We equip police bomb squads. They need a tracked bomb disposal robot that drives up to a suspect package, looks at it, and moves or disrupts it while the operator stays back.

1. **Volume:** 25 robots a year.
2. **Access:** the chassis, with its tracks, is at most 1,300 mm long and 800 mm wide. The arm may overhang.
3. **Mass:** at most 140 kg with batteries, without a load.
4. **Driving:** at least 0.5 m/s on the level. With tracks on and a load in hand, it climbs 25° ramps; it also crosses 150 mm kerbs. It stays put without power. The tracks come off, so that it can run on paving without them.
5. **Lifting:** 15 kg with the arm fully out, on level ground. It picks up from the floor ahead and reaches 2 m up. The load stays up if power fails.
6. **Gripping:** objects up to 200 mm wide, turned to any angle.
7. **Seeing:** picture and sound, by day and in the dark. The main view turns through at least 300° and tilts 40° up and down. A second view shows the object in hand.
8. **Control:** by radio or by cable. The cable must stay clear of the tracks.
9. **Firing tool:** it carries the squads' recoilless tool, 5 kg with its cradle. The cradle is 108 mm high, with a hole for an M6 screw in its top and bottom. Firing takes deliberate steps, and no single fault may cause it.
10. **Power:** 24 V, two hours of mixed driving and handling, recharged without opening the robot.
11. **Emergency stop:** a button on the robot halts all motion and leaves the picture on.
12. **Weather and transport:** it works in rain, and is lifted in slings and lashed down in a van.

**Design reasoning**

**What has to be carried**

The hardest arm pose has the lower arm at its lowest, 36° above level, and the forearm level and fully out. The load then hangs 2.04 m from the shoulder: 15 × 9.81 × 2.04 = 300 N m. I estimate 260 N m more for the arm's own weight. On a 25° ramp, a robot of 160 kg with its load needs 175 × 9.81 × sin 25° = 725 N, plus about 80 N of rolling drag.

**Design decisions**

1. **Wheels inside the tracks.** A sprocket-driven track leaves nothing to drive on when it is off. Six pneumatic wheels at 385 mm pitch run bare, or inside two cleated belts. Tyre pressure tensions each belt, and a hinged lacing opens it. The tracks measure 1,160 mm overall, and the guard rails 724 mm across. There is no suspension beyond the tyres.

2. **One motor a side, all wheels chained.** Six small motors would each need a whole side's torque when only one wheel bites. A 28 N m worm gearmotor through 12:40 teeth gives 93 N m, or about 90 N m after chain losses, to any wheel on its side.
   - Pull: at least 2 × 90 / 0.195 m = 923 N, against 805 N needed.
   - Speed: 108 × 12/40 = 32.4 rpm, or 0.60 m/s on bare tyres.
   - Chain pull at the 150 N m peak: 45 N m / 24.5 mm = 1.8 kN at the motor. With all of it on one rear wheel, the axle chains see 150 N m / 30.5 mm = 4.9 kN, just over a quarter of an 08B chain's strength. In reverse, a worn chain then presses its idler with up to 3.4 kN, which is to be tested.
   - Spring-applied brakes are to hold the robot. On the ramp that takes 725 × 0.195 / 2 = 71 N m a side, or 21 N m at each gearmotor; their torque isn't specified yet.

3. **A narrow hull as the frame.** The hull is 280 mm wide. Its 5 mm 6061-T6 sides carry the axle housings, whose 124 mm flanges spread each wheel's moment. A folded 4 mm 5052 floor and two ribs close it. Batteries and motors lie low inside.

4. **No turret; the arm pivots at the tail.** The robot skids round to aim. With the shoulder 877 mm behind the front axle, the load hangs 1.17 m beyond the front support. Its 15 × 1.17 = 18 kg m is well under the estimated 50 kg m with which the chassis holds it down. Aimed sideways from a turret, it would hang 1.69 m beyond the track's edge.

5. **Two linear actuators lift the arm.** A gearmotor on the shoulder pin would have to hold 560 N m directly. Two 2.2 kN ball screws on a 311 mm lever give 1,370 N m in the low pose. With the arm upright the lever falls to 215 mm and gives 946 N m, while the need falls to about 310 N m.

6. **The elbow's actuators telescope.** Their pins close to 272 mm and the stroke is 216 mm. One stage leaves no length for gear case, nut and eye, so there are two stages of 108 mm. The shortest lever, 54 mm, comes with the elbow fully open: 2 × 3,000 × 0.054 = 324 N m. With the lower arm lowest, the forearm then points 27.5° up and needs about 265 N m. This is the arm's tightest margin.

7. **Bolted legs.** At the elbow's 620 N m limit each 32 × 32 × 4 leg sees 310 N m / 3,733 mm³ = 83 MPa, and an estimated 110 MPa at the yoke, where the load's lever is longer. Full-temper 6061 yields at 240 MPa; welding would take away about half of that. The legs are therefore bolted to a welded yoke with fitted bolts. Only their end eyes, where bending is small, are welded. Should the current limit fail and both actuators stall, I estimate 220 MPa. That is too close to yield, so it must be worked out before release, and the legs made thicker if need be.

8. **An extending forearm.** A fixed forearm of full reach would stand 206 mm past the tracks with the lower arm upright and the forearm level. The 38 mm square slide moves 300 mm inside a 50 mm boom, and its shape stops it turning. At full stroke the acetal pads are 334 mm apart. The front one carries about 650 N on 415 mm², or 1.6 MPa.

9. **A grab that hooks.** Two geared jaws open to about 225 mm between the fingers. Hooked fingers let a round load rest on them, because grip alone is modest: 16 × 33/17 = 31 N m, shared by two jaws on 0.1 m, gives about 155 N each. At a friction of 0.5 the two hold 155 N, barely the load's 147 N. A bigger grip motor won't fit the palm, so for heavy, smooth loads the operator lets this one close with its short peak, 60 N m at the jaws, and its brake then holds the squeeze: 300 N from each jaw, and 2 × 0.5 × 300 = 300 N by friction. The pinion then carries 60 × 17/33 = 31 N m, for which the gearmotor is bought. Its teeth see about 445 MPa and the 10 mm jaw shafts up to about 360 MPa. C45 would yield there, so gears and jaw shafts are of quenched and tempered 42CrMo4, which yields at 650 MPa or more. Wear of gearbox and teeth at this peak is to be tested.
   - Pitch: 13 × 30/12 = 32.5 N m against 20 N m from the load.
   - Roll: 10.5 × 51/17 = 31.5 N m against the same 20 N m.
   - A slip ring makes the roll endless.

10. **A camera post that rises.** Close above the forearm, the head would strike it when tilted. Lifting the post 80 mm allows 45° each way. Pan covers 340°. A pod and a claw camera with range finder look along the forearm. The lamps share the cameras' 24 V line, which the stop button leaves on; behind the contactor they would go out with the motors. With a 35 W halogen floodlight and the 5 W spot lamp that line would carry 2.3 + 40/24 = 4.0 A, close to its 5 A fuse, so the floodlight is a 10 W LED: 2.3 + 15/24 = 2.9 A.

11. **Lead batteries.** Two sealed 35 Ah units store 840 Wh and weigh 22 kg. Lithium would save about 15 kg, but brings a cell fire close to explosives. The mass stays a miss in this model, and I put it to the buyer below.

12. **Two controllers for firing.** One switches the tool's supply; the other checks the circuit and closes the arming relay. The posts stay shorted until a key is turned at the tool.

**Cables**

- One screened cable with a 12-way plug crosses from deck to arm.
- Two looms pass under the elbow hub. The right one hangs in a loop that holds the extension's whole stroke; this loop can snag, and needs a guard or guide that isn't in the model yet.
- A mast 1.1 m above the floor holds the control cable clear. Its hook opens at about 180 N, and a grip on an eye bolt takes the pull.

**Making 25 a year**

- Hull, covers, boxes: laser-cut aluminium, folded, TIG welded where needed, painted.
- Arm: sawn 6061 tube with laser-cut plates; pivots are reamed after welding.
- Pins, axles, gears: mostly 42CrMo4, turned and milled.
- Sprockets: steel, cut and broached.
- Bushes: bronze. Slide pads: turned acetal.
- Boots and jaw facings: moulded rubber, the few pieces that need a mould.
- Bought: wheels, belting, chains, motors, actuators, cameras, radio, batteries.

**Assembly**

1. Weld and paint the hull; fit axles, sprockets, motors and chains.
2. Fit batteries, electronics and shoulder actuators; close the deck and fit the boots.
3. Mount wheels, lay the open tracks round soft tyres, pin them and inflate.
4. Pin the lower arm, taking up weld widths with shims.
5. Build forearm, wrist and grab on the bench; fit them, then the elbow actuators.
6. Fit rails, mast and covers; test the stop circuit.

For service, the batteries lift out through the rear deck with the arm in place. The axle chains are tightened from outside the hull, the motor chains at slots in the motor brackets inside.

**Check against the brief**

| Need | Verdict |
|---|---|
| 25 a year | Met: little special tooling |
| 1,300 × 800 mm | Met: 1,160 × 724 mm |
| 140 kg | **Missed:** estimated 160 kg, to be weighed; lithium would recover most of it |
| 0.5 m/s | Met: 0.60 m/s |
| 25° ramp | Met by pull, 923 against 805 N; grip and balance to be tested |
| 150 mm kerb | **Missed in strength:** crossing is to be tested, and dropping off one at full speed brings the hull wall to an estimated 210 MPa; it yields at 240, but at about 120 near its welds, so it must be thicker round the axle housings; how much, and the added mass, are to be worked out |
| Holding without power | Met for the arm by self-locking or braked axes; not shown for the drive, whose brakes must be specified for 21 N m at each gearmotor |
| Removable tracks | Met; bare wheels leave only 52 mm under the belly |
| 15 kg, arm out | Met at shoulder, elbow and wrist; elbow tightest |
| Floor to 2 m | Met: the wrist reaches 2.5 m up, and the claw's tips reach the floor ahead of the tracks |
| 200 mm objects, any angle | Met for opening and roll; smooth 15 kg loads need the grip's peak, 300 N of friction against 147 N, and are to be tested |
| Views, 300° and ±40° | Met: 340° and ±45°, the latter only with the post raised; floodlight, microphone and claw camera are fitted |
| Radio or cable | Met for control by either; keeping the cable clear of the tracks in reverse isn't shown: how its slack is taken up is to be settled, then tested |
| Firing tool | To be tested: fit and fault safety, the latter after every single fault of boards, relay and wiring has been worked through. A holder of 108 mm would leave the cradle no play, so it opens to 121.2 − 2 × 6 − 2 × 0.1 = 109 mm inside its paint |
| Two hours at 24 V | To be tested: about 250 W average is available, taking 60% of 840 Wh |
| Recharging closed | Met: through the cable socket |
| Stop button | Met: motion stops, and video and lamps stay on |
| Rain | To be tested: taped covers, boots, sealed wrist motors |
| Slings and lashing | Met for slings: four M10 eyes, 40 kg each, under a spreader, against 115 kg for a sideways pull to DIN 580; the lashings' pull on eyes and hull walls is to be worked out |

The model that follows doesn't yet contain the thicker hull walls, and we can't release it before they are made. Can your squads handle 160 kg and what the thicker walls add, or would you rather have lithium batteries, with their fire risk and at least 5 kg still to save?

design.py (build123d, millimetres) builds the pieces and their assembly, and ends with product, the parts list, where each made piece names the folder of its shop programs. Its other words: bodies: what moves as one, the first standing still; joins: how the copies of a body hold; joints: a tree, each at 0 in the pose drawn; stops: copies that meet at the end of a range; loops: pins that close a linkage; couples: gears, screws, belts and cables; order: each copy with the way it comes from, and how far; show: about six seconds of the product at work; slings: cloth or cord fast to two bodies; yearly: how many are made in a year; spec: the ratings, loads, sizes and flows of such a product; drives: what moves each axis; tools: tool points with their payload; harnesses: wires and cables with their ends, holds and runs, cut to length. Part 1 of 6:

FILE: design.py
"""Six-wheel bomb disposal robot with slip-on tracks, a telescoping arm, a grab and a pan-tilt camera head.

The nose points to -x and the left side to -y. Sizes on the lower arm, forearm, wrist and head are in the frames of those links.
"""
from math import acos, atan2, ceil, cos, degrees, hypot, pi, radians, sin, sqrt, tan

from build123d import *


# ---- Standards
PITCH = {3: 0.5, 4: 0.7, 5: 0.8, 6: 1, 8: 1.25, 10: 1.5}
CLEAR = {3: 3.4, 4: 4.5, 5: 5.5, 6: 6.6, 8: 9, 10: 11}
KEYWAYS = {4: (2.5, 1.8), 4.76: (2.85, 2.4), 6: (3.5, 2.8), 8: (4, 3.3)}  # by the key's width: depth in the shaft and in the hub, DIN 6885 and 3/16 inch
RUNNING, PRESS, LEAD_IN = 0.05, 0.05, 0.5
EDGE_BREAK = 0.25  # on cut edges that a hand meets: small pieces are tumbled, large plates chamfered, large covers and long tubes brushed
TAPE_W, TAPE_T, TAPE_GAP = 5, 3, 2  # foam tape under the covers, squeezed by a third
SHIM_T = 2  # packs of 0 to 4 take up the widths of the weldments at pivots and eye pins
X, Y, Z = Vector(1, 0, 0), Vector(0, 1, 0), Vector(0, 0, 1)
SIDES = {"left": -1, "right": 1}

# ---- Wheels and tracks
AXLE_PITCH, TYRE_R, TYRE_W, RIM_R, BEAD_R = 385, 177.5, 124, 88, 76
BELT_T, BELT_W, CLEAT_H, CLEATS, TRACK_Y = 9, 135, 8.5, 112, 290
GUIDES, GUIDE_W, GUIDE_T, GUIDE_LEG, GUIDE_BEND, FIRST_GUIDE, RIVET_Y = 28, 19, 2, 80, 8, 46, 48
BACKING_W, BACKING_T, SPLICE_CLEAT, SPLICE_GAP, LACING_W, LACING_PIN = 10, 1, 78, 12, 132, 5
AXLE_Z = TYRE_R + BELT_T + CLEAT_H
AXLES = {"front": -AXLE_PITCH, "middle": 0, "rear": AXLE_PITCH}
BELT_LENGTH = 4 * AXLE_PITCH + 2 * pi * TYRE_R

# ---- Hull
NOSE_X, CREASE_X, SEAM_X, HATCH_X, TAIL_X = -515, -192, -78, 138, 510
BELLY_Z, NOSE_Z, GUNWALE_Z, HULL_Y = 70, 286, 371, 140
HULL_T, FLOOR_T, HULL_BEND, DECK_T, DECK_BEND = 5, 4, 7, 4, 5
INNER_Y, FLOOR_Z, DECK_Z = HULL_Y - HULL_T, BELLY_Z + FLOOR_T, GUNWALE_Z + DECK_T
WALL_Z, BEAM_W = GUNWALE_Z - TAPE_GAP, 16
KEEL = [(NOSE_X, NOSE_Z - TAPE_GAP), (NOSE_X, 120), (-430, BELLY_Z), (460, BELLY_Z), (TAIL_X, 120), (TAIL_X, WALL_Z)]
NOSE_SLOPE = degrees(atan2(GUNWALE_Z - NOSE_Z, CREASE_X - NOSE_X))
TAB_L, TAB_W, TAB_T, TAB_HOLE = 25, 25, 10, 15
TAB_Y, SLOPE_SCREW, COVER_SCREW_X, DECK_SCREW_X = INNER_Y - TAB_HOLE, 140, -100, (-55, 116)
HITCH_Y, HITCH_Z, HITCH_BOLTS = 55, 225, [(0, -20), (0, 20)]
BOOT_X, BOOT_L, BOOT_W, BOOT_T, BOOT_REACH, FRAME_T = 37, 102, 54, 2, 232, 3
FRAME_SCREWS = [(x, y) for x in (-58, 58) for y in (-33, 33)]
SIDE_SCREWS = [(-115, 345), *[(x, 356) for x in (150, 255, 360)]]
# In the tail wall, by y and z: stop button, battery isolator, air inlet, and the eyes for slings, lashings and the tether's cable grip
STOP_AT, ISOLATOR_AT, INLET_AT, LIFTING_EYES, LOUVRE_D = (0, 325), (-80, 232), (80, 232), [(-105, 335), (105, 335)], 40
FRONT_EYE = (-290, 300)  # in each side wall, behind the track; with the pair in the tail they take four slings from a spreader

# ---- Drive train
SEAT_D, SEAT_KEY = 19.05, 4.76  # 3/4 inch keyed wheel hub and gearbox shaft
AXLE_BEARING, SPROCKET_KEY = (25, 52, 15), 8  # 6205; the sprockets sit on the same diameter
HOUSING_L, HOUSING_D, HOUSING_SPIGOT, HOUSING_FLANGE, HOUSING_PCD, OUTER_BEARING = 94, 60, 62, 8, 110, 70
HOUSING_FOOT, HOUSING_CONE, HOUSING_RIM, HOUSING_SCREWS = 124, 96, 4, 6  # a wide, tapered flange spreads the wheel's moment over the wall
HUB_IN, HUB_OUT, SPROCKET_L, COLLAR_L, SPROCKET_HUB, HUB_RELIEF, MOTOR_SPROCKET_L, CAP_T = -40, 30, 25, 8, 40, 3.5, 20, 4
STACK_L, LARGE_HUB = 2 * SPROCKET_L + COLLAR_L, 42
DRIVE_CHAIN = (12.7, 8.5, 7, 17)  # 08B-1: pitch, roller, tooth width, width over the pins
CHAIN_ROWS = [k * SPROCKET_L - DRIVE_CHAIN[2] / 2 for k in (1, 2)]
SMALL_TEETH, AXLE_TEETH, LARGE_TEETH, MOTOR_REACH, MOTOR_DIP = 12, 15, 40, 260.5, 7.5  # 68 links from the motor to the front axle
MOTOR_X, MOTOR_Z = MOTOR_REACH * cos(radians(MOTOR_DIP)) - AXLE_PITCH, AXLE_Z - MOTOR_REACH * sin(radians(MOTOR_DIP))
GEARBOX, MOTOR_FACE_Y, MOTOR_PCD, FOOT_Y, FOOT_X, BAR_T = 104, 66, 88, 98, 30, 12
# An idler on a crank draws each 76-link axle chain down. A new chain sets the crank 40 degrees from the top; the rest takes up 2.2 % of wear
IDLER_X, IDLER_Z, IDLER_THROW, IDLER_SET, IDLER_W, CRANK_T = 200, 147, 24, 40, 9, 10
FLANGE_H, FLANGE_SPIGOT, DOWEL_D, DOWEL_L, DOWEL_AT = 14, 46, 5, 20, (-16, 0)

# ---- Electrics
BOX_X, BOX_L, BOX_W, BOX_T, POST_L, POST_STUD, POST_X = 310, 330, 260, 2, 55, 18, 150
BOX_H, WELL, WELL_R, OUTLET_AT = POST_L + BOX_T, (270, 210), 15, (10, 30)
PANEL_Z, PANEL_D, KEY_X, ARM_SOCKET_Y, TETHER_Y, AERIAL_GLAND_Y, VIDEO_GLAND_Y = 31, 22, -34, 30, -60, -100, 80
BATTERY, TERMINAL, CUSHION, CUSHION_GAP = (195, 130, 165), (75, -40), (90, 30, 10), 7  # foam pads take up the U1 cases' 2 mm either way
RIB_X, TRAY_X, TRAY_Z, TRAY_T, TRAY_SCREW_X = (28, 444), 295, 285, 4, 90
BATTERY_X = (RIB_X[0] + HULL_T + CUSHION_GAP + BATTERY[0] / 2, RIB_X[1] - CUSHION_GAP - BATTERY[0] / 2)
BATTERY_Z = FLOOR_Z + BOX_T
STRAP_Z, STRAP_W, STRAP_H, STRAP_WALL, STRAP_PADS = BATTERY_Z + BATTERY[2] + CUSHION_GAP, 30, 20, 2, (-48, 48)
STRAP_SCREW = RIB_X[1] + HULL_T + TAB_HOLE
ISOLATOR, ISOLATOR_STUD = (60, 36, 36), 17
# Units on the tray: centre, body, and half the distance of their two screws along y
UNITS = {"Drive controller": ((-70, -58), (90, 76, 35), 44), "Contactor": ((45, -62), (46, 44, 50), 29),
         "Main fuse": ((108, -62), (56, 22, 24), 18), "Radio": ((95, 55), (60, 60, 24), 37)}
UNIT_FOOT, STANDOFF_L, BOARD_T, BRIDGE_H, PAD_T = 3, 10, 1.6, 4.4, 2
MAIN_BOARD, MAIN_BOARD_AT, ARM_BOARD, BOARD_EDGE = (160, 100), (-45, 55), (210, 100), 5

# ---- Tail
BRACKET_T, BRACKET_BOLTS = 10, [(415, 340), (485, 340), (485, 302)]
TAIL_PLATE_X, TAIL_PLATE_T, TAIL_SCREW_Z = 514, 8, (449, 496)
TAIL_SCREWS = [(s * (HULL_Y + BRACKET_T / 2), z) for s in (-1, 1) for z in TAIL_SCREW_Z]
RAIL_D, RAIL_WALL, RAIL_Y, RAIL_Z, RAIL_NOSE_Y, RAIL_TAIL_Z = 20, 2, 352, 425, 116, 480
RAIL_NOSE_BOLTS, RAIL_TAIL_BOLTS = (215, 255), (95, 189)
RAIL_FRONT, RAIL_BACK = NOSE_X - RAIL_D / 2, TAIL_PLATE_X + TAIL_PLATE_T + RAIL_D / 2
RAIL = [(RAIL_FRONT, RAIL_NOSE_Y, 200), (RAIL_FRONT, RAIL_NOSE_Y, 355), (-510, RAIL_Y, RAIL_Z), (185, RAIL_Y, RAIL_Z),
        (RAIL_BACK, RAIL_Y, RAIL_TAIL_Z), (RAIL_BACK, 80, RAIL_TAIL_Z)]
RAIL_BENDS = (50, 100, 100, 100)
MAST_Y, MAST_Z, MAST_L, MAST_D, SOCKET_D, MAST_BOLTS, MAST_TIE = -212, 468, 630, 25, 33, (10, 58), 97
HOOK, HOOK_D, HOOK_BEND = [(0, 0, 0), (14, 0, 0), (62, 0, -56), (38, 0, -74), (16, 0, -34)], 8, 12
AERIAL_Y, AERIAL_Z, AERIAL_BOLTS, SENDER_Y, SENDER_Z, SENDER_BOLTS = -228, 442, (-15, 15), 225, 525, (-15, 15)

# ---- Lower arm: z runs up the legs, x to the rear
SHOULDER, LOWER_ANGLE, LOWER_L = (492, 475), 56, 780
LEG, LEG_WALL, LEG_Y, EYE_R, EYE_L = 32, 4, 168, 19, 45
PIVOT_D, BUSH_D, BUSH_FLANGE, EYE_PIN_D, LUG_T, FORK_GAP = 20, 24, 1.8, 12.7, 10, 24
EYE_W, LEG_IN, LEG_OUT = LEG - 2 * SHIM_T, LEG_Y - LEG / 2, LEG_Y + LEG / 2
ARM_W, EYE_GRIP = 2 * LEG_Y + EYE_W, FORK_GAP + 2 * LUG_T + SHIM_T + 0.2
SHOULDER_SLEEVE_L = 2 * HULL_Y - 1.5  # it only covers the pin; the shim packs set the arm's end play
LIFT_ANCHOR, LIFT_PIN, LIFT_Y, ELBOW_ANCHOR = (-25, 312), (30, 310), 76, 500
CHEEK_T, CHEEK_ENDS, CROSS_X, CROSS_H, CROSS_WALL = 8, (275, 420), 66, 50, 6
# The legs are bolted to the welded yoke and keep their temper: 110 MPa at the elbow's 620 N m, 220 with both actuators stalled, against 240
YOKE_BOLTS, FITTED_D, FITTED_SHANK, FITTED_L, DOUBLER_T = (290, 345, 400), 9, 43.5, 60, 5  # DIN 609 M8
# The elbow's actuators swing on a tube between the legs, which a stub through each leg carries: 160 MPa at 3 kN each
ANCHOR_D, ANCHOR_BORE, STUB_IN, STUB_FLANGE, STUB_WELL = 30, 19, 30, 3, 8.5
ANCHOR_L, STUB_L, ANCHOR_TIE_L = 2 * LEG_IN - 0.2, DOUBLER_T + LEG + STUB_IN, 2 * (LEG_IN - STUB_IN - 1)
JUNCTION_Z, JUNCTION_L, JUNCTION_POST, VENTS = 370, 170, (115, 60), [(-12, z) for z in (16, 30, 44)]
# Glands in the junction box's top: y, and height over its floor
GLANDS = {"left loom": (-95, 40), "left elbow": (-62, 34), "right elbow": (62, 34), "right loom": (95, 40)}
GLAND_THREADS = {"left loom": 20, "left elbow": 12, "right elbow": 12, "right loom": 16}
CATCH_AT, CATCH_SCREWS, LEG_TIES = (58, 26), (-16, 16), (562, 649)

# ---- Actuators
CASE_R, CASE_BACK, CASE_FRONT, TUBE_D, ROD_D, ROD_HOME, ROD_NUT = 55, 30, 75, 28, 22, 18, 15
LIFT_TUBE, ELBOW_TUBE, REACH_TUBE = 430, 250, 570
ELBOW_TUBE_D, STAGE_D, STAGE_HOME, STAGE_LIP = 30, 26, 62, 6  # the elbow's actuators telescope in two equal stages
SHOULDER_RANGE, ELBOW_RANGE, STROKE = (-20, 34), (-39, 51), 300

# ---- Forearm: from the elbow, -x to the wrist
FOREARM_DROOP, FOREARM_L = 3.5, 978
BOOM, BOOM_WALL, BOOM_Y, BOOM_Z, BOOM_ENDS = 50, 3, 58, 78, (-690, 205)
SLIDE, SLIDE_END, PAD_D, PAD_STUD, PAD_INSET = 38, -20, 25, 10, 18
HUB_D, HUB_L, PLATE_T = 40, 300, 6
ELBOW_PIN, ELBOW_Y = (-210, -64), {"left": -48, "right": BOOM_Y}
REACH_ANCHOR, REACH_EYE = (184, 71), -716
REACH_Y = BOOM_Y - BOOM / 2 - CASE_BACK
TOOL_Y, TOOL_ENDS, TOOL_BOLTS, RAIL_SCREWS = -95, (-545, 25), (-150, -100), [(-376, -8), (-376, 8)]
CRUSH_D, CRUSH_BORE, CRUSH_L = 15, 8.4, LEG - LEG_WALL + 0.5
TERMINALS_X, TERMINAL_BOLTS, HANK_X = -400, (-12, 12), -312
TOOL_Z, TOOL_TOP = 1.5 * LEG, 2 * LEG
HOLDER, HOLDER_X, HOLDER_Z, HOLDER_TILT, BLOCK_W, BLOCK_WALL = (110, 121.2, 90), -118, 22, 7, 75, 3  # the holder opens to 109 inside 0.1 of paint on each wall
CONDUIT_D, CONDUIT_ENDS, STUD_X, STUD_Z = 20, (-640, -335), (-136, -26), 94
CARRIER_X, POD, POD_Y, POD_Z, POD_EYES, CLAW_CAMERA_Z = -595, (124, 54, 75), -58, 19, (32, -32), 14
STUB_OFF = 15  # from the lens axis to the socket; in the pod it is turned inboard, so that the plug draws out clear of the tool rail
LEAD_HOLES = [(POD_Y + y + STUB_OFF, POD_Z) for y in POD_EYES] + [(BOOM_Y, CLAW_CAMERA_Z + STUB_OFF)]
POD_SCREW, POD_SIDE_SCREWS, POD_FLOOR, CARRIER_T = (0, -16), [(-16, 8), (16, 8), (12, 36)], 4, 4
SOCKET_STUB = 8  # an M8 socket stands so far out of what surrounds it, for the plug's coupling nut
POD_STUB, CLAW_STUB = POD_FLOOR + CARRIER_T + SOCKET_STUB, CARRIER_T + SOCKET_STUB

# ---- Wrist and grab: from the pitch axis
WRIST_CHAIN, WRIST_TEETH, WRIST_SPROCKET_L, PITCH_MOTOR_X = (8, 5, 2.6, 8.6), 30, 12, 80.5  # 05B, 42 links
MODULE, GEAR_W, PINION_TEETH, ROLL_TEETH, JAW_TEETH, BACKLASH = 1.5, 12, 17, 51, 33, 0.1
SHAFT_D, SHAFT_KEY, TRUNNION_D, TRUNNION_KEY, TRUNNION_PCD, WRIST_BUSH_D = 12, 4, 20, 6, 28, 24
WRIST_KEY_L, WRIST_SEAT_L, JOURNAL_D, PINION_HUB, PINION_HUB_D, PINION_WELL, WELL_D, WASHER_T = 12, 18, 15, 3, 20, 3.6, 16.5, 1.2
FORK_Y, FORK_X, FORK_T, FORK_H, FORK_PCD, FORK_SCREWS = 53, 115, 10, 50, 52, (-8, 8)
FORK_DOWELS = (-18, 18)  # they locate each cheek and carry the grab's moment
DOWEL_FLOAT = 0.6  # the second lies in a slot that points at the first, and bears on its flanks
ROLL_BEARING, ROLL_FACE, ROLL_BORE, ROLL_BODY, ROLL_SPIGOT, ROLL_PCD = (20, 42, 12), 147, 48, 58, 45, 51  # 6004
ROLL_LAND, ROLL_LAND_D = 1, 66  # on the roll gear's face: it holds the turning fork clear of the pinion
ROLL_GEAR_L = ROLL_FACE - FORK_X - FORK_T - ROLL_LAND
RING_D, WIRE_WAY, PUSH_SCREWS, PUSH_T = 12.5, 8, (13, 33), 3
ROLL_MOTOR_Y = -MODULE * (PINION_TEETH + ROLL_TEETH) / 2
SLIDE_NOSE = ROLL_FACE + ROLL_BODY - FOREARM_L
RING_HOLE = SLIDE_NOSE + ROLL_SPIGOT + 25
# Sealed gearmotors: diameter, length, pilot, bolt circle, screw, M8 socket
ROLL_MOTOR, PITCH_MOTOR, GRIP_MOTOR = (40, 96, 22, 32, 4, (-115, 60, -1)), (42, 100, 24, 35, 4, (150, 84, 1)), (52, 60, 26, 40, 4, (138, 44, 1))
PALM_Y, PALM_T, PALM_R, CASE_T, CASE_WEB = 40, 5, 32, 18, 5
PINION_ROOM, GEAR_ROOM = 25.5, MODULE * (JAW_TEETH + 2) / 2 + 1
PALM_TIES = [(32, 2), (12, -58), (-30, -8)]
JAW_LEAN, JAW_REACH = 20, MODULE * (PINION_TEETH + JAW_TEETH) / 2
FRONT_JAW = (-JAW_REACH * sin(radians(JAW_LEAN)), -JAW_REACH * cos(radians(JAW_LEAN)))
REAR_JAW = (FRONT_JAW[0] + MODULE * JAW_TEETH, FRONT_JAW[1])
GRIP_PHASE = -90 - JAW_LEAN + (JAW_TEETH * (90 - JAW_LEAN) + 180) / PINION_TEETH
JAW_Y, JAW_T, JAW_HEX, SLEEVE_D, JAW_SPLAY, JAW_BAR, TIP_SCREWS, TIP_T = 46.5, 5, 10, 16, 17, 50, (73, 87), 10
JAW_PLAY = 0.4  # between each palm plate and the flange of its jaw sleeve
FLANK, FLANK_DIP, FLANK_L, FACING_T, FACING_SCREWS = (48, -92), 22, 44, 4, (17, 30)

# ---- Camera head: from the pan axis under its floor, looking along -x
PAN_AT, PAN_ANGLE, HEAD_Z, TILT_AT = (25, -50), 103, 128, (-14, 32)
PAN_T, PAN_FLANGE_Y, PAN_SCREWS, PAN_SHAFT, PAN_HUB = 4, -13, (-190, -60, 5), 20, 24
COLUMN_D, NECK_D, COLUMN_FOOT, COLUMN_SHOULDER, COLUMN_SCREW = 28, 22, 6, 60, 15
POST_D, POST_BORE, POST_SPIGOT, POST_LIFT, POST_FOOT, FLAT = 16, 8, 14, 80, -50, 0.7  # driven up out of its column, the post lets the head tilt fully
POST_BUSH_D, POST_BUSH_L = 18, 15  # one at each end of the column's bore
POST_KEY, TONGUE_ENDS, KEY_SCREWS, KEY_SEAT, KEY_W, KEY_T = 4, (44, 56), (28, 36), 13.4, 8, 2  # a feather key through the column's wall
JACK_X, JACK_D, JACK_L, JACK_EYE, JACK_NUT, BLOCK_TOP = 22.5, 16, 150, 9, 95, 20  # the post's actuator stands behind the column
WORM_SCREWS, WORM_T = [(x, y) for x in (-24, 16) for y in (-14, 14)], 32
HEAD, HEAD_AT, HEAD_T, VISOR, HOOD_TAIL, HOOD_H = (225, 160, 122), (-2, 13), 1.5, 70, 31, 106
HOOD_SCREWS, HOOD_SCREW_Z, FACE_SCREW_AT = (-85, 85), 60, (-53, 54)
LENS_AT, MICROPHONE_AT, POINTER_AT, STAND_X, LAMP_X = (41, 82), (-8, 78), (-40, 104), -70, -95
TILT_D, TILT_Y, TILT_T, TILT_FEET, STAND_L = 8, 12, 3, (-26, 8), 54


# ---- Frames of the links
def facing(at, way, x=None):
    """A place at a point, with its z along a direction."""
    return Plane(origin=at, z_dir=way, x_dir=x).location


def side_on(x, y, z):
    """The place of a piece drawn in side elevation: its z points to the left."""
    return facing((x, y, z), -Y, X)


def point(frame, *at):
    return (frame * Pos(*at)).position


def heading(frame, way):
    return point(frame, way) - frame.position


def polar(r, angle):
    return r * cos(radians(angle)), r * sin(radians(angle))


def ring(d, start=45, count=4):
    return [polar(d / 2, start + 360 * k / count) for k in range(count)]


SLOPE = Pos(NOSE_X, 0, NOSE_Z) * Rot(0, -NOSE_SLOPE, 0)
BOX = Pos(BOX_X, 0, DECK_Z + TAPE_GAP)
TRAY = Pos(TRAY_X, 0, TRAY_Z)
LOWER = Pos(SHOULDER[0], 0, SHOULDER[1]) * Rot(0, LOWER_ANGLE - 90, 0)
JUNCTION = LOWER * facing((CROSS_X + LEG / 2, 0, JUNCTION_Z), X, Y)
FORE = Pos(point(LOWER, 0, 0, LOWER_L)) * Rot(0, -FOREARM_DROOP, 0)
WRIST = FORE * Pos(-FOREARM_L, BOOM_Y, BOOM_Z)
PAN = FORE * Pos(*PAN_AT, TOOL_TOP) * Rot(0, 0, PAN_ANGLE)
HEAD_FRAME = PAN * Pos(0, 0, HEAD_Z - TOOL_TOP)


def spans(anchor, link, pin, angles):
    """An actuator's length between its pins, with the link that it pushes turned by each angle."""
    return [(point(link * Rot(0, a, 0), pin[0], 0, pin[1]) - anchor).length for a in angles]


LIFT_FOOT, ELBOW_FOOT = Vector(LIFT_ANCHOR[0], 0, LIFT_ANCHOR[1]), point(LOWER, 0, 0, ELBOW_ANCHOR)
LIFT_SPAN = spans(LIFT_FOOT, LOWER, LIFT_PIN, SHOULDER_RANGE)
ELBOW_SPAN = spans(ELBOW_FOOT, FORE, ELBOW_PIN, ELBOW_RANGE)
REACH_SPAN = [REACH_ANCHOR[0] - REACH_EYE + out for out in (0, STROKE)]


# ---- Sketches and features that several pieces share
def outline(points, plane=Plane.XY):
    """A closed outline through (x, y) or (x, y, corner radius)."""
    with BuildSketch(plane) as sketch:
        Polygon(*[p[:2] for p in points], align=None)
        for x, y, radius in (p for p in points if len(p) == 3):
            fillet(sketch.vertices().sort_by_distance((x, y, 0))[0], radius)
    return sketch.sketch


def half_section(points):
    """The section of a round piece about z, through (r, z) or (r, z, chamfer)."""
    with BuildSketch(Plane.XZ) as sketch:
        Polygon(*[p[:2] for p in points], align=None)
        for r, z, size in (p for p in points if len(p) == 3):
            chamfer(sketch.vertices().sort_by_distance((r, z, 0))[0], size)
    return sketch.sketch


def folded(points, t, radius, plane):
    """The section of a bent sheet that lies to the left of a line of points."""
    line = [Vector(*p) for p in points]
    ways = [(b - a).normalized() for a, b in zip(line, line[1:])]
    right, left = [], []
    for p, before, after in zip(line, [ways[0], *ways], [*ways, ways[-1]]):
        q = p + Z.cross(before + after) * (t / (1 + before.dot(after)))
        turn = before.cross(after).Z
        radii = [] if abs(turn) < 1e-6 else [radius + t, radius] if turn > 0 else [radius, radius + t]
        right.append((p.X, p.Y, *radii[:1]))
        left.append((q.X, q.Y, *radii[1:]))
    return outline(right + left[::-1], plane)


def holes(d, points=((0, 0),), plane=Plane.XY, depth=None):
    """Holes square to a plane: through all, or as deep as depth on both sides of it."""
    with Locations(*[plane.location * Pos(*p) for p in points]):
        Hole(d / 2, depth)


def tapped(d, depth, *places):
    """Blind threads under each place, with the core hole three pitches deeper."""
    core, floor = (d - PITCH[d]) / 2, depth + 3 * PITCH[d]
    section = half_section([(0, 0), (d / 2, 0), (d / 2, -depth), (core, -depth), (core, -floor), (0, -floor - 0.6 * core)])
    tool = revolve(section, Axis.Z, mode=Mode.PRIVATE)
    with Locations(*places):
        add(tool, mode=Mode.SUBTRACT)


def reamed(d, depth, *places):
    """Blind dowel holes under each place, drilled deeper than they are reamed."""
    core, floor = (d - 0.3) / 2, depth + 0.5
    tool = revolve(half_section([(0, 0), (d / 2, 0), (d / 2, -depth), (core, -depth), (core, -floor), (0, -floor - 0.6 * core)]), Axis.Z, mode=Mode.PRIVATE)
    with Locations(*places):
        add(tool, mode=Mode.SUBTRACT)


def countersunk(d, points, z, way):
    r, head = CLEAR[d] / 2, 1.15 * d
    tool = revolve(half_section([(0, 0), (head, 0), (r, r - head), (r, -6), (0, -6)]), Axis.Z, mode=Mode.PRIVATE)
    with Locations(*[facing((*p, z), way) for p in points]):
        add(tool, mode=Mode.SUBTRACT)


def keyed_bore(d, key):
    holes(d)
    block((0, d / 2 + KEYWAYS[key][1]), about(key), about(200), mode=Mode.SUBTRACT)


def keyseat(d, key, z, length):
    """A round-ended seat along z on the +x side of a shaft."""
    with BuildSketch(Plane.YZ.offset(d / 2 - KEYWAYS[key][0])) as seat:
        with Locations((0, z)):
            SlotOverall(length, key, rotation=90)
    extrude(seat.sketch, key, mode=Mode.SUBTRACT)


def oblong(width, ends, plane):
    """A round-ended outline along the plane's x, between the centres of its ends."""
    with BuildSketch(plane) as sketch:
        with Locations((sum(ends) / 2, 0)):
            SlotCenterToCenter(ends[1] - ends[0], width)
    return sketch.sketch


def disc(d, z0, z1, at=(0, 0), plane=Plane.XY, mode=Mode.ADD):
    with Locations(plane.location * Pos(*at, (z0 + z1) / 2)):
        Cylinder(d / 2, z1 - z0, mode=mode)


def block(xs, ys, zs, radius=0, mode=Mode.ADD):
    """A box between pairs of x, y and z, with its upright edges rounded."""
    corner = (radius,) if radius else ()
    corners = [(xs[i], ys[j], *corner) for i, j in ((0, 0), (1, 0), (1, 1), (0, 1))]
    extrude(outline(corners, Plane.XY.offset(zs[0])), zs[1] - zs[0], mode=mode)


def hexagon(flats, z0, z1, mode=Mode.ADD):
    extrude(outline(ring(flats / cos(pi / 6), 0, 6), Plane.XY.offset(z0)), z1 - z0, mode=mode)


def about(size, middle=0):
    return middle - size / 2, middle + size / 2


def grid(x, y):
    return [(i * x, j * y) for i in (-1, 1) for j in (-1, 1)]


def square_tube(w, h, wall, ends):
    """A length of box section along x."""
    block(ends, about(w), about(h))
    block(ends, about(w - 2 * wall), about(h - 2 * wall), mode=Mode.SUBTRACT)


def break_edges(builder, size):
    """Chamfers the cut edges of a folded sheet."""
    if size:
        folds = builder.faces().filter_by(GeomType.CYLINDER).edges().filter_by(GeomType.LINE)
        chamfer(builder.edges() - folds, size)


def sleeve(bore, d, length, edge=LEAD_IN):
    revolve(half_section([(bore / 2, 0, edge), (d / 2, 0, edge), (d / 2, length, edge), (bore / 2, length, edge)]), Axis.Z)


def folded_pan(length, width, height, t):
    """An open box folded from one blank, with closed corners over small reliefs, which are filled with seam sealant."""
    for plane, across, along in ((Plane.XZ, length, width), (Plane.YZ, width, length)):
        section = [(-across / 2, height), (-across / 2, 0), (across / 2, 0), (across / 2, height)]
        extrude(folded(section, t, t, plane), along / 2 - 3 * t, both=True)
    for s in (-1, 1):
        block(about(length), about(t, s * (width - t) / 2), (3 * t, height))
        block(about(t, s * (length - t) / 2), about(width - 2 * t - 1), (3 * t, height))


def bent_line(points, radii):
    """The centre line of a bent tube or wire."""
    corners = [Vector(*p) for p in points]
    with BuildLine(mode=Mode.PRIVATE) as line:
        last = corners[0]
        for a, b, c, radius in zip(corners, corners[1:], corners[2:], radii):
            before, after = (b - a).normalized(), (c - b).normalized()
            setback = radius * tan(acos(before.dot(after)) / 2)
            Line(last, b - before * setback)
            last = b + after * setback
            TangentArc(b - before * setback, last, tangent=before)
        Line(last, corners[-1])
    return line.wire()


def pitch_radius(teeth, chain):
    return chain[0] / 2 / sin(pi / teeth)


def all_round(tooth, teeth):
    return Face(Wire([edge.rotate(Axis.Z, 360 * k / teeth) for k in range(teeth) for edge in tooth]))


def sprocket_outline(teeth, chain):
    """Roller seats and flanks, with a seat on +x."""
    pitch, seat, r = chain[0], chain[1] / 2 + 0.1, pitch_radius(teeth, chain)
    chord, rise, foot = r * cos(pi / teeth), 0.35 * pitch, pitch / 2 - seat
    tip = sqrt((pitch - seat) ** 2 - rise ** 2) - pitch / 2
    tooth = [(chord, -foot), (chord + rise, -tip), (chord + rise, tip), (chord, foot)]
    a, b, c, d = (Vector(*p).rotate(Axis.Z, 180 / teeth) for p in tooth)
    with BuildLine() as line:
        RadiusArc(a, b, seat - pitch)
        Line(b, c)
        RadiusArc(c, d, seat - pitch)
        ThreePointArc(d, polar(r - seat, 360 / teeth), a.rotate(Axis.Z, 360 / teeth))
    return all_round(line.edges(), teeth)


def gear_outline(teeth):
    """Involute teeth of 20 degrees, with a tooth on +x."""
    r = MODULE * teeth / 2
    base, root, tip = r * cos(radians(20)), r - 1.25 * MODULE, r + MODULE
    involute = lambda at: tan(acos(base / at)) - acos(base / at)
    flank = [(at, degrees((pi * MODULE / 2 - BACKLASH) / (2 * r) + involute(r) - involute(at))) for at in (max(base, root + 0.4), r, tip)]
    foot = flank[0][1] + degrees(0.15 / root)
    with BuildLine() as line:
        Line(polar(root, -foot), polar(flank[0][0], -flank[0][1]))
        ThreePointArc(*[polar(at, -half) for at, half in flank])
        RadiusArc(polar(tip, -flank[2][1]), polar(*flank[2]), -tip)
        ThreePointArc(*[polar(*p) for p in flank[::-1]])
        Polyline(polar(*flank[0]), polar(root, foot), polar(root, 360 / teeth - foot))
    return all_round(line.edges(), teeth)


def on_belt(s):
    """The place at s along the belt's inside, from the top of the front tyre: x along it, y outward."""
    half, s = divmod(s % BELT_LENGTH, BELT_LENGTH / 2)
    wrap = degrees(max(s - 2 * AXLE_PITCH, 0) / TYRE_R)
    return Rot(0, 0, 180 * half) * Pos(min(s - AXLE_PITCH, AXLE_PITCH), 0) * Rot(0, 0, -wrap) * Pos(0, TYRE_R)


GUIDE_PLACES = [on_belt(FIRST_GUIDE + BELT_LENGTH * k / GUIDES) for k in range(GUIDES)]
SPLICE = on_belt(FIRST_GUIDE + BELT_LENGTH * SPLICE_CLEAT / CLEATS) * Pos(0, BELT_T / 2)
BOOT_COLLAR = facing(LIFT_FOOT - Vector(BOOT_X, 0, DECK_Z), point(LOWER, LIFT_PIN[0], 0, LIFT_PIN[1]) - LIFT_FOOT, Y) * Pos(0, 0, BOOT_REACH) * Rot(0, 0, -90)


# ---- Hull
HOUSING_HOLES = ring(HOUSING_PCD, 30, HOUSING_SCREWS)  # by height and length: a pair above and a pair below the axle carry the wheel


def make_hull_side():
    keel = [KEEL[0], *[(*p, HULL_BEND + FLOOR_T) for p in KEEL[1:-1]], KEEL[-1]]
    with BuildPart() as side:
        extrude(outline([*keel, (CREASE_X, WALL_Z, DECK_BEND)]), HULL_T)
        holes(HOUSING_SPIGOT + 0.3, [(x, AXLE_Z) for x in AXLES.values()])
        holes(CLEAR[6], [(x + u, AXLE_Z + v) for x in AXLES.values() for v, u in HOUSING_HOLES])
        holes(FLANGE_SPIGOT + 0.4, [(-IDLER_X, IDLER_Z), (IDLER_X, IDLER_Z)])
        holes(4, SIDE_SCREWS)
        holes(PIVOT_D + 0.3, [LIFT_ANCHOR])
        holes(CLEAR[8], BRACKET_BOLTS)
        holes(CLEAR[10], [FRONT_EYE])
    return side.part


def make_hull_floor():
    with BuildPart() as floor:
        extrude(folded(KEEL, FLOOR_T, HULL_BEND, Plane.XZ), INNER_Y, both=True)
        nose = Plane.YZ.offset(NOSE_X)
        holes(CLEAR[5], [(s * RAIL_NOSE_Y, z) for s in (-1, 1) for z in RAIL_NOSE_BOLTS], nose, 10)
        holes(CLEAR[8], [(HITCH_Y + v, HITCH_Z + u) for u, v in HITCH_BOLTS], nose, 10)
        tail = Plane.YZ.offset(TAIL_X)
        holes(PANEL_D + 0.4, [STOP_AT, ISOLATOR_AT], tail, 10)
        holes(LOUVRE_D + 0.5, [INLET_AT], tail, 10)
        holes(CLEAR[10], LIFTING_EYES, tail, 10)
    return floor.part


def hull_rib(top):
    half = [(INNER_Y, FLOOR_Z), (INNER_Y, 125), (62, 125, 10), (24, top)]
    with BuildPart() as rib:
        extrude(outline(half + [(-p[0], *p[1:]) for p in half[::-1]]), HULL_T)
    return rib.part


def make_hull_rib():
    return hull_rib(STRAP_Z)


def make_slotted_rib():  # the battery strap hooks into it, and needs no screw under the deck
    with BuildPart() as rib:
        add(hull_rib(STRAP_Z + STRAP_H + 8))
        block(about(STRAP_W + 2), (STRAP_Z - 1, STRAP_Z + STRAP_H), (0, HULL_T), 0.5, Mode.SUBTRACT)
    return rib.part


def make_hull_tab():
    with BuildPart() as tab:
        block((TAB_HOLE - TAB_W, TAB_HOLE), about(TAB_L), (-TAB_T, 0))
        holes(6)
    return tab.part


def make_floor_bar():
    with BuildPart() as bar:
        block(about(2 * INNER_Y), about(25), (0, BAR_T))
        holes(8, [(-FOOT_Y, 0), (FOOT_Y, 0)])
    return bar.part


def make_deck_beam():
    with BuildPart() as beam:
        block(about(2 * INNER_Y), about(BEAM_W), (-TAB_T, 0))
    return beam.part


def make_battery_tray():
    y = BATTERY[1] / 2 + 2 * BOX_T
    with BuildPart() as tray:
        extrude(folded([(-y, 40), (-y, 0), (y, 0), (y, 40)], BOX_T, BOX_T, Plane.YZ), 170, both=True)
    return tray.part


def make_battery_pad():
    with BuildPart() as pad:
        block(about(CUSHION[0]), about(CUSHION[1]), (0, CUSHION[2]), 3)
    return pad.part


def make_battery_strap():  # a box section, stiff enough to squeeze its pads
    with BuildPart() as strap:
        square_tube(STRAP_W, STRAP_H, STRAP_WALL, (RIB_X[0] - 8, STRAP_SCREW + 12))
        holes(CLEAR[6], [(STRAP_SCREW, 0)])
        holes(12, [(STRAP_SCREW, 0)], Plane.XY.offset(STRAP_H / 2), 6)  # the screw's head passes the top wall
    return strap.part


def make_nose_cover(edge=EDGE_BREAK):
    with BuildPart() as cover:
        extrude(folded([tuple(point(SLOPE, 2, 0))[::2], (CREASE_X, GUNWALE_Z), (SEAM_X - 0.5, GUNWALE_Z)], DECK_T, DECK_BEND, Plane.XZ), HULL_Y, both=True)
        break_edges(cover, edge)
        holes(CLEAR[6], [(SLOPE_SCREW, s * TAB_Y) for s in (-1, 1)], Plane(SLOPE), 10)
        holes(CLEAR[6], [(COVER_SCREW_X, s * TAB_Y) for s in (-1, 1)], Plane.XY.offset(GUNWALE_Z), 10)
    return cover.part


def make_deck():
    with BuildPart() as deck:
        with BuildSketch():
            with Locations(((SEAM_X + HATCH_X) / 2, 0)):
                RectangleRounded(HATCH_X - SEAM_X, 2 * HULL_Y, 2)
            with Locations((BOOT_X, -LIFT_Y), (BOOT_X, LIFT_Y)):
                SlotOverall(BOOT_L - 8, BOOT_W - 10, mode=Mode.SUBTRACT)
        extrude(amount=DECK_T)
        holes(CLEAR[6], [(x, s * TAB_Y) for x in DECK_SCREW_X for s in (-1, 1)])
        holes(4, [(BOOT_X + x, s * LIFT_Y + y) for s in (-1, 1) for x, y in FRAME_SCREWS])
    return deck.part


def make_battery_hatch():
    """The rear deck: it comes off with the deck box, and tray and batteries lift out while the arm stays on."""
    with BuildPart() as hatch:
        block((HATCH_X + 0.5, TAIL_X), about(2 * HULL_Y - 1), (0, DECK_T), 2)
        block(about(WELL[0], BOX_X), about(WELL[1]), (0, DECK_T), WELL_R, Mode.SUBTRACT)
        holes(CLEAR[6], grid(POST_X, TAB_Y), Plane((BOX_X, 0, 0)))
    return hatch.part


def boot_cone(wall):
    """The boot's outside, or with a wall its inside."""
    with BuildPart() as cone:
        with BuildSketch():
            Ellipse(BOOT_L / 2 - 1.3 * wall, BOOT_W / 2 - wall)
        with BuildSketch(Plane(BOOT_COLLAR).offset(-16)):
            Circle(TUBE_D / 2 + BOOT_T + 3 - wall)
        loft()
    return cone.part


def make_boot():
    with BuildPart() as boot:
        with BuildSketch():
            Ellipse(BOOT_L / 2 + 10, BOOT_W / 2 + 10)
        extrude(amount=BOOT_T)
        add(boot_cone(0))
        add(boot_cone(BOOT_T), mode=Mode.SUBTRACT)
        r = TUBE_D / 2
        neck = half_section([(r + 3, -16), (r + 3 + BOOT_T, -16), (r + BOOT_T, -11), (r + BOOT_T, 0), (r - 0.4, 0), (r - 0.4, -12)])
        add(BOOT_COLLAR * revolve(neck, Axis.Z, mode=Mode.PRIVATE))
    return boot.part


def make_boot_frame():
    with BuildPart() as frame:
        with BuildSketch():
            RectangleRounded(136, 84, 5)
            with Locations((2, 0)):
                SlotOverall(BOOT_L + 6, BOOT_W + 2, mode=Mode.SUBTRACT)
        extrude(amount=FRAME_T)
        holes(CLEAR[4], FRAME_SCREWS)
    return frame.part


def make_hitch():
    with BuildPart() as hitch:
        extrude(folded([(-42, 42), (-42, 0), (42, 0), (42, 42)], HULL_T, HULL_BEND, Plane.XZ), 36, both=True)
        holes(CLEAR[8], HITCH_BOLTS)
        holes(CLEAR[10], [(0, 29)], Plane.YZ)  # for a tow rope's shackle
    return hitch.part


def make_right_rail():
    """A guard over the track. The robot is lifted and lashed by its four eye bolts."""
    with BuildPart() as rail:
        with BuildSketch(Plane(RAIL[0])):
            Circle(RAIL_D / 2)
            Circle(RAIL_D / 2 - RAIL_WALL, mode=Mode.SUBTRACT)
        sweep(path=bent_line(RAIL, RAIL_BENDS))
        holes(CLEAR[5], [(RAIL_NOSE_Y, z) for z in RAIL_NOSE_BOLTS], Plane.YZ.offset(RAIL_FRONT), RAIL_D)
        holes(CLEAR[6], [(y, RAIL_TAIL_Z) for y in RAIL_TAIL_BOLTS], Plane.YZ.offset(RAIL_BACK), RAIL_D)
    return rail.part


def make_left_rail():
    with BuildPart() as rail:
        mirror(make_right_rail(), Plane.XZ)
    return rail.part


def make_shoulder_bracket():
    with BuildPart() as bracket:
        extrude(outline([(385, 380, 10), (385, 322, 10), (470, 282, 10), (TAIL_PLATE_X, 282), (TAIL_PLATE_X, 505), (476, 505, 15)]), BRACKET_T)
        holes(BUSH_D, [SHOULDER])
        holes(CLEAR[8], BRACKET_BOLTS)
        tapped(5, 14, *[facing((TAIL_PLATE_X, z, BRACKET_T / 2), X) for z in TAIL_SCREW_Z])
    return bracket.part


def make_tail_plate():
    edge = [(-256, 425, 6), (-192, 425, 6), (-182, 439, 6), (192, 439, 6), (242, 465, 6), (242, 555, 6), (208, 555, 6), (196, 505, 6),
            (-192, 505, 6), (-198, 535, 6), (-228, 535, 6), (-256, 460, 6)]
    with BuildPart() as plate:
        extrude(outline(edge), TAIL_PLATE_T)
        holes(CLEAR[5], TAIL_SCREWS)
        countersunk(5, TAIL_SCREWS, TAIL_PLATE_T, Z)
        holes(6, [(s * y, RAIL_TAIL_Z) for s in (-1, 1) for y in RAIL_TAIL_BOLTS])
        holes(CLEAR[5], [(AERIAL_Y + y, AERIAL_Z) for y in AERIAL_BOLTS])
        holes(CLEAR[6], [(SENDER_Y, SENDER_Z + z) for z in SENDER_BOLTS])
        holes(6, [(MAST_Y, MAST_Z + z) for z in MAST_BOLTS])
    return plate.part


def mast_tube(d, wall, length):
    with BuildPart() as tube:
        disc(d, 0, length)
        holes(d - 2 * wall)
        holes(CLEAR[6], [(0, z) for z in MAST_BOLTS], Plane.YZ)
    return tube.part


def make_mast_socket():
    return mast_tube(SOCKET_D, 3.5, 230)


def make_mast():
    return mast_tube(MAST_D, 1.5, MAST_L)


def make_mast_cap():
    with BuildPart() as cap:
        revolve(half_section([(0, -10), (10.8, -10, 1), (10.8, 0), (13, 0), (13, 12, 3), (0, 12)]), Axis.Z)
    return cap.part


def make_tether_hook():
    """A fairlead. A snagged tether opens it at 180 N, before the mast yields, and then hangs by its cable grip on a lifting eye."""
    with BuildPart() as hook:
        with BuildSketch(Plane.YZ):
            Circle(HOOK_D / 2)
        sweep(path=bent_line(HOOK, [HOOK_BEND] * 3))
    return hook.part


# ---- Boxes and boards
def make_electronics_box():
    front, rear = Plane.YZ.offset(-BOX_L / 2), Plane.YZ.offset(BOX_L / 2)
    with BuildPart() as box:
        folded_pan(BOX_L, BOX_W, BOX_H - TAPE_GAP, BOX_T)
        block(about(WELL[0]), about(WELL[1]), (0, BOX_T), WELL_R, Mode.SUBTRACT)
        holes(CLEAR[6], grid(POST_X, TAB_Y))
        holes(PANEL_D + 0.4, [(KEY_X, PANEL_Z)], Plane.XZ.offset(BOX_W / 2), 5)
        holes(PANEL_D + 0.4, [(ARM_SOCKET_Y, PANEL_Z)], front, 5)
        holes(12.4, [(AERIAL_GLAND_Y, PANEL_Z)], front, 5)
        holes(PANEL_D + 0.4, [(TETHER_Y, PANEL_Z)], rear, 5)
        holes(LOUVRE_D + 0.5, [OUTLET_AT], rear, 5)  # the batteries' gas leaves at the top of the hull
        holes(12.4, [(VIDEO_GLAND_Y, PANEL_Z)], rear, 5)
    return box.part


def lid(length, width, posts):
    with BuildPart() as plate:
        block(about(length + 2), about(width + 2), (0, BOX_T), 3)
        holes(CLEAR[6], grid(*posts))
    return plate.part


def make_electronics_lid():
    return lid(BOX_L, BOX_W, (POST_X, TAB_Y))


def make_junction_lid():
    return lid(BOX_W, JUNCTION_L, JUNCTION_POST)


def make_lid_pad():
    with BuildPart() as pad:
        block(about(46), about(60), (0, PAD_T), 3)
    return pad.part


def board_holes(size):
    return [(x, s * (size[1] / 2 - BOARD_EDGE)) for x in (BOARD_EDGE - size[0] / 2, 0, size[0] / 2 - BOARD_EDGE) for s in (-1, 1)]


def unit_screws(name):
    (x, y), _, half = UNITS[name]
    return [(x, y - half), (x, y + half)]


def make_electronics_tray():
    with BuildPart() as tray:
        half = [(140, 108, 4), (104, 108, 4), (104, 130, 8), (-104, 130, 8), (-104, 108, 4), (-140, 108, 4)]  # notched to lift out past tabs and nuts
        extrude(outline(half + [(x, -y, r) for x, y, r in half[::-1]]), TRAY_T)
        holes(CLEAR[6], grid(TRAY_SCREW_X, TAB_Y))
        holes(4.2, board_holes(MAIN_BOARD), Plane(MAIN_BOARD_AT))
        holes(4, [p for name in UNITS for p in unit_screws(name)])
    return tray.part


def make_junction_box():
    with BuildPart() as box:
        folded_pan(BOX_W, JUNCTION_L, BOX_H - TAPE_GAP, BOX_T)
        holes(CLEAR[6], grid(*JUNCTION_POST))
        holes(4.2, board_holes(ARM_BOARD))
        for name, at in GLANDS.items():
            holes(GLAND_THREADS[name] + 0.4, [at], Plane.XZ.offset(-JUNCTION_L / 2), 5)
        holes(PANEL_D + 0.4, [(ARM_SOCKET_Y, PANEL_Z)], Plane.XZ.offset(JUNCTION_L / 2), 5)
        holes(6, VENTS, Plane.YZ.offset(-BOX_W / 2), 5)
        holes(CLEAR[4], [(CATCH_AT[0] + u, CATCH_AT[1]) for u in CATCH_SCREWS], Plane.YZ.offset(-BOX_W / 2), 5)
        holes(2.5, [(s * 100, 10 - JUNCTION_L / 2) for s in (-1, 1)])  # drains
    return box.part


def board(size):
    with BuildPart() as bare:
        block(about(size[0]), about(size[1]), (0, BOARD_T))
        holes(3.2, board_holes(size))
    return bare.part


def make_main_board():
    return board(MAIN_BOARD)


def make_arm_board():
    return board(ARM_BOARD)


# ---- Running gear: z runs outward from the inside of the hull's wall
def make_axle_housing():  # its flange is bedded on liquid gasket
    seat, width, flange = AXLE_BEARING[1] / 2 - 0.01, AXLE_BEARING[2], HULL_T + HOUSING_FLANGE
    foot, rim = HOUSING_FOOT / 2, HULL_T + HOUSING_RIM
    with BuildPart() as housing:
        revolve(half_section([(seat, 0, LEAD_IN), (HOUSING_SPIGOT / 2, 0, LEAD_IN), (HOUSING_SPIGOT / 2, HULL_T), (foot, HULL_T, LEAD_IN), (foot, rim, LEAD_IN),
                              (HOUSING_CONE / 2, rim), (HOUSING_D / 2, flange), (HOUSING_D / 2, HOUSING_L, 1), (seat, HOUSING_L, 1), (seat, OUTER_BEARING),
                              (seat - 3, OUTER_BEARING), (seat - 3, width), (seat, width)]), Axis.Z)
        holes(CLEAR[6], HOUSING_HOLES)
    return housing.part


WHEEL_AT, WEB_HOLES = TRACK_Y - INNER_Y, (38, ring(96, 30, 6))
AXLE_KEY_L, SPROCKET_KEY_L = 50, 56
# Keyseats: diameter, key, middle and length
AXLE_SEATS = [(AXLE_BEARING[0], SPROCKET_KEY, -STACK_L / 2, SPROCKET_KEY_L + 9), (SEAT_D, SEAT_KEY, WHEEL_AT - 10, AXLE_KEY_L + 6)]


def make_axle():
    seat, journal = (SEAT_D - RUNNING) / 2, AXLE_BEARING[0] / 2
    stack = journal - RUNNING / 2
    inner, collar, hub, outer = 0.5 - STACK_L, OUTER_BEARING + AXLE_BEARING[2], WHEEL_AT + HUB_IN, WHEEL_AT + HUB_OUT - 0.5
    with BuildPart() as axle:
        revolve(half_section([(0, inner), (stack, inner, LEAD_IN), (stack, 0), (journal, 1), (journal, collar), (15, collar, 1),
                              (15, hub, 1), (seat, hub), (seat, outer, 1), (0, outer)]), Axis.Z)
        tapped(8, 18, facing((0, 0, inner), -Z), Pos(0, 0, outer))
        for sizes in AXLE_SEATS:
            keyseat(*sizes)
    return axle.part


def spacer(bore, d, length):
    with BuildPart() as tube:
        sleeve(bore, d, length)
    return tube.part


def make_bearing_spacer():
    return spacer(25.3, 31, OUTER_BEARING - AXLE_BEARING[2])


def keyed_ring(length, edge):
    with BuildPart() as tube:
        disc(SPROCKET_HUB, 0, length)
        chamfer(tube.edges().sort_by(Axis.Z)[-1], edge)
        keyed_bore(AXLE_BEARING[0], SPROCKET_KEY)
    return tube.part


def make_sprocket_spacer():
    return keyed_ring(SPROCKET_L, HUB_RELIEF)


def make_axle_collar():
    return keyed_ring(COLLAR_L, LEAD_IN)


def sprocket(teeth, chain, hub, length, bore, key, edge=LEAD_IN):
    with BuildPart() as wheel:
        extrude(sprocket_outline(teeth, chain), chain[2], Z)
        disc(hub, chain[2], length)
        chamfer(wheel.edges().sort_by(Axis.Z)[-1], edge)
        keyed_bore(bore, key)
    return wheel.part

def make_small_sprocket():
    return sprocket(AXLE_TEETH, DRIVE_CHAIN, SPROCKET_HUB, SPROCKET_L, AXLE_BEARING[0], SPROCKET_KEY, HUB_RELIEF)


def make_motor_sprocket():
    return sprocket(SMALL_TEETH, DRIVE_CHAIN, 32, MOTOR_SPROCKET_L, SEAT_D, SEAT_KEY)


def make_large_sprocket():
    with BuildPart() as wheel:
        extrude(sprocket_outline(LARGE_TEETH, DRIVE_CHAIN), DRIVE_CHAIN[2], Z)
        holes(LARGE_HUB + 0.2)
        holes(*WEB_HOLES)
    return wheel.part


def make_sprocket_hub():
    r = LARGE_HUB / 2
    with BuildPart() as hub:
        revolve(half_section([(0, -COLLAR_L), (r, -COLLAR_L, LEAD_IN), (r, DRIVE_CHAIN[2]), (r + 1.5, DRIVE_CHAIN[2]), (r + 1.5, SPROCKET_L, LEAD_IN), (0, SPROCKET_L)]), Axis.Z)
        keyed_bore(AXLE_BEARING[0], SPROCKET_KEY)
    return hub.part


def make_shaft_cap():
    return spacer(8.5, 31, CAP_T)


def make_wheel_cap():
    return spacer(8.5, 30, CAP_T)


def make_motor_bracket():
    foot = FLOOR_Z + BAR_T - MOTOR_Z
    with BuildPart() as bracket:
        extrude(folded([(48, 0), (foot, 0), (foot, 43)][::-1], HULL_T, HULL_BEND, Plane.YZ), 45, both=True)
        holes(46)
        holes(CLEAR[8], ring(MOTOR_PCD))
        with BuildSketch(Plane.XZ.offset(-foot)):  # slots tension the motor's chain
            with Locations(*[(s * FOOT_X, FOOT_Y - MOTOR_FACE_Y) for s in (-1, 1)]):
                SlotCenterToCenter(8, CLEAR[8])
        extrude(amount=-HULL_T, mode=Mode.SUBTRACT)
    return bracket.part


def make_tensioner_flange():
    """It turns in the hull's wall, sets the idler's crank by a dowel, and is locked by the central bolt."""
    with BuildPart() as flange:
        spigot = [(5.25, 1 - HULL_T), (FLANGE_SPIGOT / 2, 1 - HULL_T, LEAD_IN), (FLANGE_SPIGOT / 2, 0)]
        revolve(half_section([*spigot, (74, 0, LEAD_IN), (74, 5, 1), (50, 5), (44, 10), (22, 10), (20, FLANGE_H), (5.25, FLANGE_H)]), Axis.Z)
        holes(DOWEL_D + 0.2, [DOWEL_AT])
    return flange.part


def make_tensioner():  # the idler's crank
    with BuildPart() as crank:
        with BuildSketch():
            Circle(29)
            with Locations((IDLER_THROW, 0)):
                Circle(13)
            fillet(vertices().group_by(Axis.Y)[0] + vertices().group_by(Axis.Y)[-1], 10)
        extrude(amount=CRANK_T)
        holes(10, [(0, 0), (IDLER_THROW, 0)])
        holes(DOWEL_D, [DOWEL_AT])
    return crank.part


def idler_post(row):
    """Its nose bears on the idler's inner ring."""
    length = CHAIN_ROWS[row] - IDLER_W / 2 - CRANK_T
    with BuildPart() as post:
        revolve(half_section([(5.1, 0), (12, 0, LEAD_IN), (12, length, 4.5), (5.1, length)]), Axis.Z)
    return post.part


def make_front_idler_post():
    return idler_post(0)


def make_rear_idler_post():
    return idler_post(1)


def make_track_guide():
    half = BELT_W / 2
    with BuildPart() as guide:
        extrude(folded([(-half, GUIDE_LEG), (-half, 0), (half, 0), (half, GUIDE_LEG)], GUIDE_T, GUIDE_BEND, Plane.XZ), GUIDE_W / 2, both=True)
        fillet(guide.edges().filter_by(Axis.X).group_by(Axis.Z)[-1], 2)
        holes(5.2, [(-RIVET_Y, 0), (RIVET_Y, 0)])
    return guide.part


def make_rivet_strip():  # spreads the rivets' pull over the belt, between two cleats
    with BuildPart() as strip:
        with BuildSketch():
            SlotOverall(2 * RIVET_Y + 24, BACKING_W)
        extrude(amount=BACKING_T)
        holes(5.2, [(-RIVET_Y, 0), (RIVET_Y, 0)])
    return strip.part


# ---- Lower arm
def leg_holes():
    holes(PIVOT_D, [(ELBOW_ANCHOR, 0)], Plane.XZ)
    holes(FITTED_D, [(x, 0) for x in YOKE_BOLTS], Plane.XZ)


def make_leg():
    with BuildPart() as leg:
        square_tube(LEG, LEG, LEG_WALL, (EYE_L, LOWER_L - EYE_L))
        leg_holes()
    return leg.part


def make_leg_doubler():  # it spreads the bolts' clamp over the leg's wall, and makes up for the anchor's hole
    with BuildPart() as bar:
        block((CHEEK_ENDS[0], ELBOW_ANCHOR + 30), about(DOUBLER_T), about(LEG))
        leg_holes()
    return bar.part


def make_leg_eye():
    plug = LEG - 2 * LEG_WALL - 0.4
    with BuildPart() as eye:
        extrude(outline([(-EYE_R, -EYE_R, 18), (20, -EYE_R, 30), (32, -LEG / 2, 30), (EYE_L, -LEG / 2),
                         (EYE_L, LEG / 2), (32, LEG / 2, 30), (20, EYE_R, 30), (-EYE_R, EYE_R, 18)]), EYE_W / 2, both=True)
        disc(plug, EYE_L, EYE_L + 12, plane=Plane.YZ)
        holes(PIVOT_D)
    return eye.part


def make_arm_cheek(allowance=0):
    """It laps the inside of its leg, and is faced to the yoke's width after welding."""
    back, (foot, top) = CROSS_X + LEG / 2, CHEEK_ENDS
    with BuildPart() as cheek:
        extrude(outline([(-LEG / 2, foot, 4), (back, foot, 4), (back, top, 4), (-LEG / 2, top, 4)]), CHEEK_T + allowance)
        holes(12, [(CROSS_X, LIFT_PIN[1])])  # vents the crossmember
        holes(13, [LIFT_PIN])  # drill and reamer reach the lugs through it
        holes(FITTED_D, [(0, z) for z in YOKE_BOLTS])
    return cheek.part


def make_crossmember():
    with BuildPart() as bar:
        square_tube(CROSS_H, LEG, CROSS_WALL, about(2 * (LEG_IN - CHEEK_T)))
        holes(6, [(s * JUNCTION_POST[0], 0) for s in (-1, 1)], Plane.XY.offset(LEG / 2), CROSS_WALL + 2)
    return bar.part


def lug(reach, root):
    with BuildPart() as plate:
        extrude(outline([(reach, root / 2), (-15, 14, 12), (-15, -14, 12), (reach, -root / 2)]), LUG_T)
        holes(EYE_PIN_D)
    return plate.part


def make_shoulder_lug():
    return lug(CROSS_X - LEG / 2 - LIFT_PIN[0], 38)


def make_elbow_lug():
    return lug(-ELBOW_PIN[1], LEG)
